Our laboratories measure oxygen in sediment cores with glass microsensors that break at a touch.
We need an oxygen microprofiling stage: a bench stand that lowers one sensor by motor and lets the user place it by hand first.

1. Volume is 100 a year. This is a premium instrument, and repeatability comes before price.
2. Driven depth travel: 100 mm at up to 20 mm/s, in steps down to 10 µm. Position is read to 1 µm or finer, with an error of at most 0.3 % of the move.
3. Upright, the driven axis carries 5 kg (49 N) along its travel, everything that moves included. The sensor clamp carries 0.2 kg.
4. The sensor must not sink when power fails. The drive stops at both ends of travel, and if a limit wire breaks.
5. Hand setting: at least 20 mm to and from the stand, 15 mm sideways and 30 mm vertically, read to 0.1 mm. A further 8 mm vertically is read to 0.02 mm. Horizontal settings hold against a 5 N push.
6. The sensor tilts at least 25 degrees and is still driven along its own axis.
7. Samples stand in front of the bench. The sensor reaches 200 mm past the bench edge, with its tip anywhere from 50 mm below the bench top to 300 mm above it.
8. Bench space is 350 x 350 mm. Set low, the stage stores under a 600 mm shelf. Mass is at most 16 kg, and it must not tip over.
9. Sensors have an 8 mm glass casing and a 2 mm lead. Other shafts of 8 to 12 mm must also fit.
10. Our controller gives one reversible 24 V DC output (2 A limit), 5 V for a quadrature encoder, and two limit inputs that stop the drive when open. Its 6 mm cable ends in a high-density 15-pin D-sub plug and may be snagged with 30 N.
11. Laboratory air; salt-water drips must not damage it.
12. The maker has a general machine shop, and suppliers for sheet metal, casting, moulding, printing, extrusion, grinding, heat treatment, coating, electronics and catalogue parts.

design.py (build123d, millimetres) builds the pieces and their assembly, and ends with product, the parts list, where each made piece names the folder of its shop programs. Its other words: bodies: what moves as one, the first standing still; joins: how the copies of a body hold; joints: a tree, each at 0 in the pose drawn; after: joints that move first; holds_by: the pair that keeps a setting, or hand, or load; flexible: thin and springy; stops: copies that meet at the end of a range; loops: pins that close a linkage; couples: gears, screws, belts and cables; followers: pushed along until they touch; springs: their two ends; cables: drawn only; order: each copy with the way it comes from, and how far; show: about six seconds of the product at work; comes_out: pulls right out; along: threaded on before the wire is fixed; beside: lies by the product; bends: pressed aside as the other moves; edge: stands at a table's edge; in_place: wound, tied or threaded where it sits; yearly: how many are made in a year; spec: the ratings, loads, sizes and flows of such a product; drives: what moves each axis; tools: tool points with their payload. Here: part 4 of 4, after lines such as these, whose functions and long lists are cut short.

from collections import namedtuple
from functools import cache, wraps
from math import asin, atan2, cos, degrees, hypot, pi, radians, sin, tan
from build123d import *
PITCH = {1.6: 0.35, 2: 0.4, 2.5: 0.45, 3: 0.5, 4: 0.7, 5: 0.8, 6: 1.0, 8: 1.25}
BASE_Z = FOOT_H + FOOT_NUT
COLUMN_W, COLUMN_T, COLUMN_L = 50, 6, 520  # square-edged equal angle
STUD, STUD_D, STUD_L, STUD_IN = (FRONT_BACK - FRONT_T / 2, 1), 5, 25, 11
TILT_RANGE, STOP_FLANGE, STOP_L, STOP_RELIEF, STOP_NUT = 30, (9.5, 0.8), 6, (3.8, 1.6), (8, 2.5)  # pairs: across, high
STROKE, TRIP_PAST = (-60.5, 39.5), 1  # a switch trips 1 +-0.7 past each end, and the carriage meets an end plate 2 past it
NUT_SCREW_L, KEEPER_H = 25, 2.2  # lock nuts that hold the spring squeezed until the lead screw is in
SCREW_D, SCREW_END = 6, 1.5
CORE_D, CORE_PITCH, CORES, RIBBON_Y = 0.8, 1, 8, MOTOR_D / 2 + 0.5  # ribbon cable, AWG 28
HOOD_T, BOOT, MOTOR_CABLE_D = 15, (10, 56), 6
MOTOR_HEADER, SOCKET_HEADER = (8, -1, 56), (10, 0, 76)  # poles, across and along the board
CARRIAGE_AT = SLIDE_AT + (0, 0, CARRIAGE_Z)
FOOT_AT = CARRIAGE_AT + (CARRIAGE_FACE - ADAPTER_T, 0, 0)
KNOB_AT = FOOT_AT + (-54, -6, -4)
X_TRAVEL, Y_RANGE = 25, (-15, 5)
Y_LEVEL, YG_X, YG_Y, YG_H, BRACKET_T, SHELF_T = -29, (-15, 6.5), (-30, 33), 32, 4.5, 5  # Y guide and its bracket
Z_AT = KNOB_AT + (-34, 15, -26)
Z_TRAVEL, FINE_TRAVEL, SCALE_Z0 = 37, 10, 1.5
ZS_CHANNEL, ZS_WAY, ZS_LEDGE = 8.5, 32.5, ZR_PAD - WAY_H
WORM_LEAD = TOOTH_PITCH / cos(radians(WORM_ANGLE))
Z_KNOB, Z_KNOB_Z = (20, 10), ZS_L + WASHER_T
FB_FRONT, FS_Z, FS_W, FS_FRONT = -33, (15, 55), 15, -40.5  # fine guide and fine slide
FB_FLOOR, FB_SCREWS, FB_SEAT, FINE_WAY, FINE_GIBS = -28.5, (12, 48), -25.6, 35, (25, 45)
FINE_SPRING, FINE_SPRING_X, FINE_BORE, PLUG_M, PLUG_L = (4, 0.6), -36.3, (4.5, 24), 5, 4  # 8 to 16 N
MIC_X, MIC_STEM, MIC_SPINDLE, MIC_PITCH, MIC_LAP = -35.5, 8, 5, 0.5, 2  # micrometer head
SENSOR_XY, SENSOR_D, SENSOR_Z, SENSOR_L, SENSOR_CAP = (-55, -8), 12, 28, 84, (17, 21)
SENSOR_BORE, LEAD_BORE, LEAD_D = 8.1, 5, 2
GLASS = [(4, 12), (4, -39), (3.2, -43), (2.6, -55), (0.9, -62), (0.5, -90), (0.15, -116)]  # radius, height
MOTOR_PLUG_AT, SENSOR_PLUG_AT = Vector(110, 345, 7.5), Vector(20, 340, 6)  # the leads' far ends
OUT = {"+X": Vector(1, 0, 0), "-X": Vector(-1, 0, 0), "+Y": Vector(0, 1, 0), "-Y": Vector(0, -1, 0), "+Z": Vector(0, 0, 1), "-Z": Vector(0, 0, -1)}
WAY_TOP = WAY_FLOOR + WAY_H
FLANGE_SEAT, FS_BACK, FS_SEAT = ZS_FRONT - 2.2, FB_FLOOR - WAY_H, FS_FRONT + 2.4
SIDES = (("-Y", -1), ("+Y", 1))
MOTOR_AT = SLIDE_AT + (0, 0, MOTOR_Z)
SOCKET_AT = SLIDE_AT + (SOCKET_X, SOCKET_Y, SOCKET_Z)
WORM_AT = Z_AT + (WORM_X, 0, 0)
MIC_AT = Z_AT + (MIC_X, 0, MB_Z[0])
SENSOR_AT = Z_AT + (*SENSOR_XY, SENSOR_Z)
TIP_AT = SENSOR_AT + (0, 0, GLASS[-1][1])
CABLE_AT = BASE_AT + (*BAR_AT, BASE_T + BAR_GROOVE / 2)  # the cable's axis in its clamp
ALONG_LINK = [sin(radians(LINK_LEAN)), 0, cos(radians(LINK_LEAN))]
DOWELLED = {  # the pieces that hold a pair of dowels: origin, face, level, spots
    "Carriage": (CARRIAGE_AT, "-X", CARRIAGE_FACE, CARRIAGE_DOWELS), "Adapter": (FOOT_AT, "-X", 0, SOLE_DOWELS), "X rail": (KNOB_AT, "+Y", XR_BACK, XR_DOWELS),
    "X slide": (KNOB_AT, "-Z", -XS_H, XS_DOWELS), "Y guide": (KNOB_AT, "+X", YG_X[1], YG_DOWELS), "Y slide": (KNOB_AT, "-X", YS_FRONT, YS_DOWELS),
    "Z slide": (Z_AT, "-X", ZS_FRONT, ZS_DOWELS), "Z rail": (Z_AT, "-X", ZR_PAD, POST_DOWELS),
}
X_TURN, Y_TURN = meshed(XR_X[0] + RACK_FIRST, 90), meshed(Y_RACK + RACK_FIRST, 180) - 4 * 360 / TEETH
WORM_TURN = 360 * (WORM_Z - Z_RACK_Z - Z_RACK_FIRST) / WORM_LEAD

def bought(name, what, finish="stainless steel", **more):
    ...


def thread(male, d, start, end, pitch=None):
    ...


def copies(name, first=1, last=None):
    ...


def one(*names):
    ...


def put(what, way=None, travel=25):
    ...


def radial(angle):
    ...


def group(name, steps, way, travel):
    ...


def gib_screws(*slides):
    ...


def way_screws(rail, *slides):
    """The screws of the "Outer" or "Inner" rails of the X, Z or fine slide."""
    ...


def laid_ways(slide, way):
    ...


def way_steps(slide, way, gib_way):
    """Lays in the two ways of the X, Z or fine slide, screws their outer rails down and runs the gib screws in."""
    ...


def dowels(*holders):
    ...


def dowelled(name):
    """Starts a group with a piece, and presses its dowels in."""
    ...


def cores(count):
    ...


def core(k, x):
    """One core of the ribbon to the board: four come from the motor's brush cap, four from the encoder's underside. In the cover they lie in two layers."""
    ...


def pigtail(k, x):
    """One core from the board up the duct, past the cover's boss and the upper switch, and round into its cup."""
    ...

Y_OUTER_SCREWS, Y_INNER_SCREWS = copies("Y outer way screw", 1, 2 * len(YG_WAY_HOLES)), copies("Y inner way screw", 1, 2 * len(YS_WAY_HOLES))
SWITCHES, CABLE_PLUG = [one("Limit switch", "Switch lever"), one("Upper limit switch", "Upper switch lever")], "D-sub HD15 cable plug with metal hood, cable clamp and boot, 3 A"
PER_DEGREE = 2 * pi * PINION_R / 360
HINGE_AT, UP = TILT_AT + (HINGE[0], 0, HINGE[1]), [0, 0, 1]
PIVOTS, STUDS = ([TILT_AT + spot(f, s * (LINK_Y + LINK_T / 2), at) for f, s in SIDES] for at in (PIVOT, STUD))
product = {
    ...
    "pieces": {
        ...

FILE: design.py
        **bought("Y clip", "DIN6799 2.3"), **bought("Z clip", "DIN6799 2.3"), **bought("Dowel", "ISO2338 2.5x6"), **bought("Tilt stop nut", "ISO4035 M5"),
        **bought("Gib screw", "ISO4026 M2x2"), **bought("Track set screw", "ISO4026 M2x3"),
        **bought("Micrometer screw", "slotted cheese head screw M2x10, ISO 1207", threads=[thread(True, 2, (0, 0, 0), (0, 0, -10))]),
        **bought("Nut screw", "socket cap screw M2x25, fully threaded", threads=[thread(True, 2, (0, 0, 0), (0, 0, -NUT_SCREW_L))]),
        **bought("Keeper nut", "ISO10511 M2"), **bought("Foot nut", "ISO4035 M6"), **bought("Hinge pin", "ISO2338 6x65"),
        **bought("Column bolt", "ISO4017 M8x14", "#6b5d52 paint"),
        **bought("Lock stud", "ISO4026 M5x25"), **bought("Spring plug", "ISO4026 M5x4"), **bought("Knob screw", "ISO4026 M2.5x8"), **bought("Clamp stud", "ROD M3x35"), **bought("Heel screw", "ISO4026 M3x16"),
        **bought("Rod screw", "ISO10642 M6x25"), **bought("Top screw", "ISO10642 M3x14"), **bought("Bottom screw", "ISO7380 M3x8"),
        **{name: {"bought": "ISO4762 " + size, "finish": "stainless steel"} for size, names in {
            "M1.6x6": ["Outer way screw", "Y inner way screw", "Coupling screw"], "M2x4": ["Left track screw"], "M2x6": ["Right track screw", "End block screw", "Board screw"],
            "M2x8": ["Motor screw", "Rack screw", "Inner way screw", "Y outer way screw", "Post screw"], "M2x10": ["Unit screw", "Cover screw"], "M2x14": ["Long cover screw"],
            "M2.5x6": ["Fine guide screw"], "M2.5x14": ["Z rail screw"]}.items() for name in names},
        **{name: {"bought": "ISO4762 " + size, "finish": "blackened steel" if "12.9" in size else "stainless steel"} for size, names in {
            "M2x8": ["Holder screw"], "M2x8 12.9": ["Y stop screw"], "M2x12 12.9": ["Stop screw"], "M2x16": ["Block screw"], "M3x10": ["Bracket screw"], "M4x10": ["Tray screw", "Adapter screw", "Foot screw"], "M4x12": ["Spacer screw"],
            "M4x14": ["Web screw"], "M4x16": ["Cable clamp screw"]}.items() for name in names},
    },
    "bodies": {
        "stand": one("Base plate", "Column", "Rear tilt plate"),
        "right link": ["Link-1"], "left link": ["Link-2", "Tilt stop-1", "Tilt stop nut-1"], "right lock": ["Lock nut-1"], "left lock": ["Lock nut-2"],
        "head": one("Front tilt plate", "Spacer", "Tray", "Bearing block", "Bottom plate", "Top plate", "Ribbon grommet", "Tail bearing outer ring", "Motor", "Encoder", "Limit board", "Motor connector",
                    "Socket connector", "Side cover", "Socket", "D plug", "Plug boot") + copies("Link washer", 1, 2) + copies("Tray screw", 1, 4) + copies("Right track screw", 1, 8) + copies("Left track screw", 1, 8)
        + [c for name in ("Lock stud", "Spacer screw", "Track", "Block screw", "Thrust bearing outer ring", "Bottom screw", "Top screw", "Motor screw", "Board spacer", "Board screw",
                          "Cover screw", "Jack post", "Cable tie") for c in copies(name, 1, 2)] + copies("Track set screw", 1, 8) + copies("Long cover screw", 1, 3) + SWITCHES[0] + SWITCHES[1],
        "lead screw": one("Lead screw", "Bearing spacer", "Bearing nut", "Coupling", "Motor rotor", "Tail bearing inner ring") + copies("Thrust bearing inner ring", 1, 2) + copies("Coupling screw", 1, 2),
        "carriage": one("Carriage", "Nut spring", "Adapter", "Manipulator foot", "X rail", "Rack", "Rack shim", "Rack screw", "Stop screw") + copies("Ball unit", 1, 4) + copies("Unit screw", 1, 8) + way_screws("Inner", "X")
        + [c for name in ("Drive nut", "Nut screw", "Keeper nut", "Adapter screw", "Foot screw", "Web screw", "Inner way") for c in copies(name, 1, 2)] + dowels("Carriage", "Adapter", "X rail"),
        "x slide": one("X slide", "Y bracket", "Y guide", "Y stop screw", "X thrust washer", "X friction washer") + copies("Bracket screw", 1, 4) + copies("Outer way", 1, 2) + copies("Y outer way", 1, 2)
        + one("Friction washer", "Y friction washer") + way_screws("Outer", "X") + Y_OUTER_SCREWS + gib_screws("X", "Y") + dowels("X slide", "Y guide"),
        "x knob": one("X knob", "X pinion", "X wave washer", "Knob screw"),
        "y knob": one("Y knob", "Y pinion", "Y clip", "Y wave washer", "Knob cap") + ["Knob screw-2"],
        "y slide": one("Y slide", "Z rail", "Z post") + ["Rack-2", "Rack shim-2"] + copies("Rack screw", 2, 3) + copies("Y inner way", 1, 2) + copies("Z inner way", 1, 2) + Y_INNER_SCREWS + way_screws("Inner", "Z") + copies("Z rail screw", 1, 2)
        + copies("Post screw", 1, 2) + ["Friction washer-2", "Worm washer-1"] + dowels("Y slide", "Z rail"),
        "z knob": one("Worm", "Worm spacer", "Z clip", "Clutch hub", "Hub screw", "Clutch washer", "Z wave washer", "Clutch clip"),
        "z grip": ["Z knob-1", "Clutch washer-2", "Knob cap-2"],
        "z slide": one("Z slide", "Z rack", "Fine guide", "Micrometer block", "Spring block", "Spring plug", "Fine spring", "Micrometer body", "Micrometer screw") + copies("Rack screw", 4, 5) + copies("Z outer way", 1, 2)
        + copies("Fine outer way", 1, 2) + way_screws("Outer", "Z", "Fine") + copies("Fine guide screw", 1, 2) + copies("End block screw", 1, 4) + gib_screws("Z", "Fine") + dowels("Z slide"),
        "thimble": one("Micrometer spindle"),
        "fine slide": one("Fine slide", "Sensor holder", "Clamp stud", "Jaw", "Heel screw", "Thumb nut", "Sensor shaft", "Glass electrode", "Lead grommet") + copies("Fine inner way", 1, 2) + way_screws("Inner", "Fine") + copies("Holder screw", 1, 4),
    },
    "joins": [
        ["Hinge pin-1", "Rear tilt plate-1", "press"], *[[dowel, f"{name}-1", "press"] for name in DOWELLED for dowel in dowels(name)],
        ["Tail bearing inner ring-1", "Lead screw-1", "press"], *[[ring, "Lead screw-1", "press"] for ring in copies("Thrust bearing inner ring", 1, 2)],
        ["Coupling-1", "Lead screw-1", "clamp"], ["Coupling-1", "Motor rotor-1", "clamp"], ["Micrometer block-1", "Micrometer body-1", "clamp"],
        ["Y clip-1", "Y pinion-1", "snap"], ["Z clip-1", "Worm-1", "snap"], ["Clutch clip-1", "Clutch hub-1", "snap"], ["Knob cap-1", "Y knob-1", "glue"], ["Knob cap-2", "Z knob-1", "glue"],
        *[[tie, "Motor-1", "tie"] for tie in copies("Cable tie", 1, 2)], ["Glass electrode-1", "Sensor shaft-1", "glue"], ["Lead grommet-1", "Sensor shaft-1", "press"], ["Ribbon grommet-1", "Top plate-1", "press"],
        ["Bearing nut-1", "Lead screw-1", "glue"], ["Spring plug-1", "Spring block-1", "glue"], ["Clamp stud-1", "Sensor holder-1", "glue"],
        *[[stud, "Front tilt plate-1", "glue"] for stud in copies("Lock stud", 1, 2)], *[[screw, "Rear tilt plate-1", "glue"] for screw in copies("Pivot screw", 1, 2)],
        *[[screw, f"{name}-1", "glue"] for name in ("X slide", "Y guide", "Z slide", "Fine guide") for screw in gib_screws(name.split()[0])],
        *[[part, "Limit board-1", "solder"] for part in one("Limit switch", "Upper limit switch", "Motor connector", "Socket connector")],
    ],
    "joints": [
        # The range at this height. The base itself opens 65 degrees, and both links hold it, each under its lock nut
        {"name": "tilt", "type": "hinge", "on": "stand", "moves": "head", "at": HINGE_AT, "axis": [0, 1, 0], "range": [0, TILT_RANGE], "after": {"right lock": 360, "left lock": 360},
         "holds_by": ["Lock nut-1", "Link-1"]},
        *[{"name": f"{side} link", "type": "hinge", "on": "stand", "moves": f"{side} link", "at": at, "axis": [0, 1, 0], "holds_by": [f"Pivot spring-{k}", f"Link-{k}"]}
          for k, side, at in zip((1, 2), ("right", "left"), PIVOTS)],
        *[{"name": f"{side} lock", "type": "screw", "on": "head", "moves": f"{side} lock", "at": at, "axis": OUT[f], "pitch": PITCH[STUD_D], "range": [0, 360 * (STUD_L - STUD_IN) / PITCH[STUD_D]], "comes_out": True}
          for side, at, (f, _) in zip(("right", "left"), STUDS, SIDES)],
        # From switch to switch: the controller finds its zero on one, and works over the 100 between them
        {"name": "motor slide", "type": "slide", "on": "head", "moves": "carriage", "at": CARRIAGE_AT, "axis": UP, "range": [STROKE[0] - TRIP_PAST, STROKE[1] + TRIP_PAST]},
        {"name": "lead screw", "type": "hinge", "on": "head", "moves": "lead screw", "at": MOTOR_AT, "axis": UP},
        {"name": "x", "type": "slide", "on": "carriage", "moves": "x slide", "at": KNOB_AT, "axis": [-1, 0, 0], "range": [0, X_TRAVEL]},
        {"name": "x knob", "type": "hinge", "on": "x slide", "moves": "x knob", "at": KNOB_AT, "axis": [0, 0, -1], "range": [0, X_TRAVEL / PER_DEGREE], "holds_by": ["X wave washer-1", "X friction washer-1"]},
        {"name": "y", "type": "slide", "on": "x slide", "moves": "y slide", "at": KNOB_AT + (-WAY_TOP, 0, Y_LEVEL), "axis": [0, 1, 0], "range": Y_RANGE},
        {"name": "y knob", "type": "hinge", "on": "x slide", "moves": "y knob", "at": KNOB_AT, "axis": [0, 0, -1], "range": [y / PER_DEGREE for y in Y_RANGE], "holds_by": ["Y wave washer-1", "Y friction washer-1"]},
        {"name": "coarse z", "type": "slide", "on": "y slide", "moves": "z slide", "at": Z_AT + (ZS_LEDGE, 0, ZS_WAY), "axis": UP, "range": [-Z_TRAVEL, 0]},
        # The worm, with a lead angle of 4.1 degrees, locks itself in the rack
        {"name": "z knob", "type": "hinge", "on": "y slide", "moves": "z knob", "at": WORM_AT, "axis": UP, "range": [0, 360 * Z_TRAVEL / WORM_LEAD], "holds_by": ["Worm-1", "Z rack-1"]},
        {"name": "z clutch", "type": "hinge", "on": "z knob", "moves": "z grip", "at": WORM_AT + (0, 0, Z_KNOB_Z), "axis": UP, "holds_by": ["Z wave washer-1", "Clutch washer-2"]},
        {"name": "micrometer", "type": "screw", "on": "z slide", "moves": "thimble", "at": MIC_AT, "axis": [0, 0, -1], "pitch": MIC_PITCH, "range": [0, 360 * FINE_TRAVEL / MIC_PITCH]},
        {"name": "fine z", "type": "slide", "on": "z slide", "moves": "fine slide", "at": Z_AT + (FS_BACK, 0, FINE_WAY), "axis": UP, "range": [-FINE_TRAVEL, 0]},
    ],
    "loops": [{"type": "slot", "between": [f"{side} link", "head"], "at": at, "axis": [0, 1, 0], "along": ALONG_LINK} for side, at in zip(("right", "left"), STUDS)],
    "couples": [
        *[{"follows": "lead screw", "drive": "motor slide", "ratio": -360 / PITCH[SCREW_D], "between": ["Lead screw-1", nut]} for nut in copies("Drive nut", 1, 2)],
        {"follows": "x", "drive": "x knob", "ratio": PER_DEGREE, "between": ["Rack-1", "X pinion-1"]},
        {"follows": "y", "drive": "y knob", "ratio": PER_DEGREE, "between": ["Rack-2", "Y pinion-1"]},
        {"follows": "coarse z", "drive": "z knob", "ratio": -WORM_LEAD / 360, "between": ["Z rack-1", "Worm-1"]},
    ],
    "followers": [{"joint": "fine z", "between": ["Fine slide-1", "Micrometer spindle-1"], "toward": 1}],
    "springs": [{"copy": "Fine spring-1", "from": ["z slide", Z_AT + (FINE_SPRING_X, 0, PLUG_L)], "to": ["fine slide", Z_AT + (FINE_SPRING_X, 0, FS_Z[0] + FINE_BORE[1])]}],
    "bends": [[lever, "Carriage-1"] for _, lever in SWITCHES],
    "stops": [
        {"joint": "tilt", "at": 0, "between": ["Front tilt plate-1", "Rear tilt plate-1"]}, {"joint": "tilt", "at": TILT_RANGE, "between": ["Lock nut-2", "Tilt stop nut-1"]},
        *[{"joint": "x", "at": at, "between": ["X slide-1", "Stop screw-1"]} for at in (0, X_TRAVEL)],
        *[{"joint": "y", "at": at, "between": ["Y slide-1", "Y stop screw-1"]} for at in Y_RANGE],
        *[{"joint": "coarse z", "at": at, "between": ["Z slide-1", "Z rail-1"]} for at in (-Z_TRAVEL, 0)],
        {"joint": "fine z", "at": 0, "between": ["Fine slide-1", "Micrometer block-1"]}, {"joint": "fine z", "at": -FINE_TRAVEL, "between": ["Fine slide-1", "Spring block-1"]},
    ],
    # 32 mNm, less 6 for the sprung nuts and the bearings, at 0.47 mNm a newton: the rolled M6 thread runs in bronze with PTFE grease (NLGI 2, friction 0.1).
    # 64 mNm at the controller's limit of 2 A; with old grease (0.15) the rated 5 kg take 1.2 A. The thread locks itself.
    "drives": [{"joint": "motor slide", "by": ["Motor-1", "Motor rotor-1"], "rated": 55, "peak": 120, "speed": 20}],
    # The slide is rated 5 kg along its screw: the manipulator with its adapter, 0.2 kg at the sensor, and 4 kg more. That is the slide's own rating,
    # upright, and low on the stand or clamped to the bench; tilted, or high and free, the stand carries the manipulator and its sensor. There is one tool, the sensor: the second point only carries the 4 kg
    "tools": [{"on": "Glass electrode-1", "at": TIP_AT, "payload_kg": 0.2}, {"on": "Adapter-1", "at": FOOT_AT, "payload_kg": 4}],
    # Rails, all from the controller (24 V 5 A mains adapter), through the pale cable, the D socket, its pigtail and J1 of the limit board:
    #   motor: the controller's H-bridge, +-24 V, 1 A rated, limited to 2 A; two 1 A poles and cores each way, through J1, J2 and the ribbon
    #   5 V, 0.1 A: encoder (J2, two cores); channels A and B (two cores) go to the controller's quadrature input, which pulls them up
    #   limit switches: normally closed to ground, a core each, pulled up in the controller; an open switch, a broken core or a pulled plug makes it cut the bridge
    #   sensor: -0.8 V and a current of picoamperes, by its own coaxial lead to the amplifier. There is no brake, fan or stop button.
    "cables": [
        *[core(k, x) for k, x in enumerate(cores(CORES))],
        *[pigtail(k, x) for k, x in enumerate(cores(SOCKET_HEADER[0]))],
        {"d": MOTOR_CABLE_D, "finish": "#e6dcc3 plastic", "through": [["head", SOCKET_AT + (0, BOOT[1] - 2, 0), [0, 1, 0]], ["stand", [-30, 215, 150], [0.5, 0.7, -0.5]], ["stand", [120, 255, 75], [1, 0, -0.4]],
                                                                      ["stand", CABLE_AT + (-20, 0, 0), [1, 0, 0]], ["stand", CABLE_AT + (85, 0, 0), [1, 0, 0]], ["stand", [330, 295, 20], [0, 1, -0.2]], ["stand", MOTOR_PLUG_AT + (BOOT[1] - 2, 0, 0), [-1, 0, 0]]]},
        {"d": LEAD_D, "finish": "black rubber", "through": [["fine slide", SENSOR_AT + (0, 0, GLASS[0][1]), UP], ["fine slide", SENSOR_AT + (0, 0, SENSOR_L + 10), UP],
                                                            ["fine slide", SENSOR_AT + (-10, 0, SENSOR_L + 34), [-1, 0, 0]], ["fine slide", SENSOR_AT + (-22, 4, SENSOR_L - 5), [-0.1, 0.15, -1]],
                                                            ["stand", [-245, 35, 115], [0.3, 0.2, -1]], ["stand", [-170, 70, 55], [1, 0.7, -0.1]], ["stand", [-60, 250, 15], [0.3, 1, -0.1]],
                                                            ["stand", SENSOR_PLUG_AT, [1, 0, 0]]]},
    ],
    "order": [
        put("Base plate-1"), put("Cable rod-1", "+Z"), put("Rod screw-1", "-Z"), put("Cable clamp-1", "+Z"), put(copies("Cable clamp screw", 1, 2), "+Z"),
        *[step for k in range(1, 5) for step in group(f"foot {k}", [put(f"Levelling foot-{k}"), put(f"Foot nut-{k}", "+Z")], "-Z", 20)],
        put("Column-1", [-1, -1, 0]), put("Column bolt-1", "-X"), put(copies("Column bolt", 2, 3), "-Y"),
        put("Rear tilt plate-1", "-X"), put("Finger bolt-1", "-X"), put("Front tilt plate-1", "-X"), put("Hinge pin-1", "-Y", 70),
        {"group": "left link", "steps": [put("Link-2"), put("Tilt stop-1", "-Y"), put("Tilt stop nut-1", "+Y")]},
        *[put(what, face) for k, (face, _), link in zip((1, 2), SIDES, ("Link-1", "@left link"))
          for what in (f"Lock stud-{k}", [f"Pivot washer-{k}", f"Link washer-{k}"], link, f"Pivot spring-{k}", f"Pivot screw-{k}", f"Lock nut-{k}")],
        put("Spacer-1", "-X"), put(copies("Spacer screw", 1, 2), "-X", 45), put("Tray-1", "-X"), put(copies("Tray screw", 1, 4), "-X", 35),
        *group("carriage", [
            *dowelled("Carriage"), put("Drive nut-1", "-Z"), put(copies("Nut screw", 1, 2), "-Z", 30), put("Nut spring-1", "+Z", 60), put("Drive nut-2", "+Z", 60), put(copies("Keeper nut", 1, 2), "+Z", 50),
            put("Lead screw-1", "+Z", 140),
            # Each bearing is pressed on by its inner ring; block and bottom plate slide over the outer rings
            put(one("Tail bearing outer ring", "Tail bearing inner ring"), "-Z"), put(one("Thrust bearing outer ring", "Thrust bearing inner ring"), "+Z", 30),
            put("Bearing spacer-1", "+Z", 30), put("Bearing block-1", "+Z", 30), put(["Thrust bearing outer ring-2", "Thrust bearing inner ring-2"], "+Z"),
            put("Bearing nut-1", "+Z"), put("Coupling-1", "+Z"), put("Coupling screw-1", "-X"),
            put(["Track-1", "Ball unit-1", "Ball unit-2"], "+X"), put(["Track-2", "Ball unit-3", "Ball unit-4"], "+X"), put(copies("Unit screw", 1, 8), "-X")], "-X", 30),
        put(copies("Right track screw", 1, 8), "-Y"), put(copies("Left track screw", 1, 8) + copies("Track set screw", 1, 8), "+Y"), put(copies("Block screw", 1, 2), "-X"),
        put("Bottom plate-1", "-Z", 15), put(copies("Bottom screw", 1, 2), "-Z", 15),
        *group("motor", [put("Top plate-1"), put("Ribbon grommet-1", "+Z"), put(one("Motor", "Motor rotor", "Encoder"), "+Z"), put(copies("Motor screw", 1, 2), "-Z")], "+Z", 20), put(copies("Top screw", 1, 2), "+Z"), put("Coupling screw-2", "-X"),
        {"put": copies("Cable tie", 1, 2), "in_place": "tied"}, put(copies("Board spacer", 1, 2), "+Y"),
        *group("board", [put("Limit board-1"), put(one("Motor connector", "Socket connector"), "+Y"), *[put(switch, "+Y") for switch in SWITCHES]], "+Y", 25),
        put(copies("Board screw", 1, 2), "+Y"),
        put("Side cover-1", "+Y"), put(copies("Cover screw", 1, 2) + copies("Long cover screw", 1, 3), "+Y"), put("Socket-1", "+Y"), put(copies("Jack post", 1, 2), "+Y"),
        *group("adapter", dowelled("Adapter"), "-X", 25), put(copies("Adapter screw", 1, 2), "-X"), put("Manipulator foot-1", "-X"), put(copies("Foot screw", 1, 2), "-X"),
        *group("manipulator", [
            *dowelled("X slide"), *group("x pinion", [put("X pinion-1"), put("X thrust washer-1", "+Z", 35)], "-Z", 50),
            *way_steps("X", "+Y", "+Z"), *group("x rail", [*dowelled("X rail"), put("Rack shim-1", "-Y"), put("Rack-1", "-Y"), put("Rack screw-1", "+Y")], "+Y", 30), put(way_screws("Inner", "X") + ["Stop screw-1"], "+Y"),
            put("X friction washer-1", "+Z"), put("X wave washer-1", "+Z"), put("X knob-1", "+Z"), put("Knob screw-1", radial(X_TURN)),
            *group("y stage", [
                *dowelled("Y guide"), *group("y pinion", [put("Y pinion-1"), put("Friction washer-1", "+Z", 85)], "-Z", 100),
                put("Y friction washer-1", "+Z", 70), put("Y wave washer-1", "+Z", 70), put("Y clip-1", "-X", 10),
                *group("y slide", [*dowelled("Y slide"), put("Rack shim-2", "+X"), put("Rack-2", "+X"), put(copies("Rack screw", 2, 3), "-X"), *laid_ways("Y", "+X"), put(Y_INNER_SCREWS, "+X")], "-X", 20),
                put(Y_OUTER_SCREWS, "+X"), put(gib_screws("Y"), "-Z", 6), put("Y stop screw-1", "-Z"), put("Y bracket-1", "+X"), put(copies("Bracket screw", 1, 2), "+X", 35)], "-Z", 70),
            put(copies("Bracket screw", 3, 4), "-Z", 40), put("Y knob-1", "+Z"), put("Knob screw-2", radial(Y_TURN)), put("Knob cap-1", "+Z"),
            *group("z stage", [
                *dowelled("Z slide"), put("Z rack-1", "+X"), put(copies("Rack screw", 4, 5), "-X"),
                *group("z post", [put("Z post-1"), *group("worm", [put("Worm-1"), put("Worm spacer-1", "+Z", 60), put("Worm washer-1", "+Z", 60)], "-Z", 70),
                                  put("Friction washer-2", "+Z"), put("Z clip-1", "-X", 10), put("Clutch hub-1", "+Z"), put("Hub screw-1", radial(WORM_TURN)),
                                  *[put(what, "+Z") for what in ("Clutch washer-1", "Z knob-1", "Clutch washer-2", "Z wave washer-1", "Clutch clip-1", "Knob cap-2")]], "+X", 25),
                *way_steps("Z", "+X", "+Y"), *group("z rail", dowelled("Z rail"), "+X", 25), put(copies("Post screw", 1, 2) + way_screws("Inner", "Z"), "+X")], "-X", 20),
            put(copies("Z rail screw", 1, 2), "-X", 45),
            *group("fine guide", [put("Fine guide-1"), put(one("Micrometer block", "Spring block"), "-X"), put(copies("End block screw", 1, 4), "+X")], "-X", 15), put(copies("Fine guide screw", 1, 2), "-X"),
            *way_steps("Fine", "-X", "+Y"), put("Fine slide-1", "-X"), put(way_screws("Inner", "Fine"), "-X"),
            put("Fine spring-1", "-Z", 60), put("Spring plug-1", "-Z"), put(one("Micrometer body", "Micrometer spindle"), "+Z"), put("Micrometer screw-1", "-Y"),
            put("Sensor holder-1", "-X"), put(copies("Holder screw", 1, 4), "-X"), put("Clamp stud-1", "-X")], "-Y", 60),
        put(copies("Web screw", 1, 2), "+Y"),
        *group("sensor", [put("Sensor shaft-1"), put("Glass electrode-1", "-Z"), put("Lead grommet-1", "+Z")], "-X", 40), put("Jaw-1", "-X", 35), put("Heel screw-1", "-X"), put("Thumb nut-1", "-X"),
        put(["D plug-1", "Plug boot-1"], "+Y"), put(["D plug-2", "Plug boot-2"], "+Z"), put("Sensor plug-1", "+Z"),
    ],
    "show": [
        {"move": {"x knob": 220, "y knob": -130}, "seconds": 0.9}, {"move": {"z knob": 4320, "micrometer": 3600}, "seconds": 0.9},
        *[{"move": {"motor slide": depth}, "seconds": 0.6} for depth in (-15, -30, -45, -60)], {"move": {"motor slide": 35}, "seconds": 1.4},
        {"move": {"right lock": 360, "left lock": 360}, "seconds": 0.3}, {"move": {"tilt": 20}, "seconds": 0.8},
    ],
    "edge": [-1, 0, 10],
    "beside": ["D plug-2", "Plug boot-2", "Sensor plug-1"],  # in use they are plugged into the controller and the amplifier
    "spec": {
        "grams": 14000,
        "volts": 24, "watts": 24, "size": [None, None, BASE_Z + COLUMN_L],
        "loads": [{"on": "Carriage-1", "newtons": 49, "way": [0, 0, -1]}, {"on": "Sensor holder-1", "newtons": 2, "way": [0, 0, -1]},
                  *[{"joint": f"{axis} knob", "newton_metres": full} for axis, full in (("x", 0.6), ("y", 0.4), ("z", 0.4))]],  # fingers, against a stop; the Z knob's clutch passes a fifth of it at most
    },
}
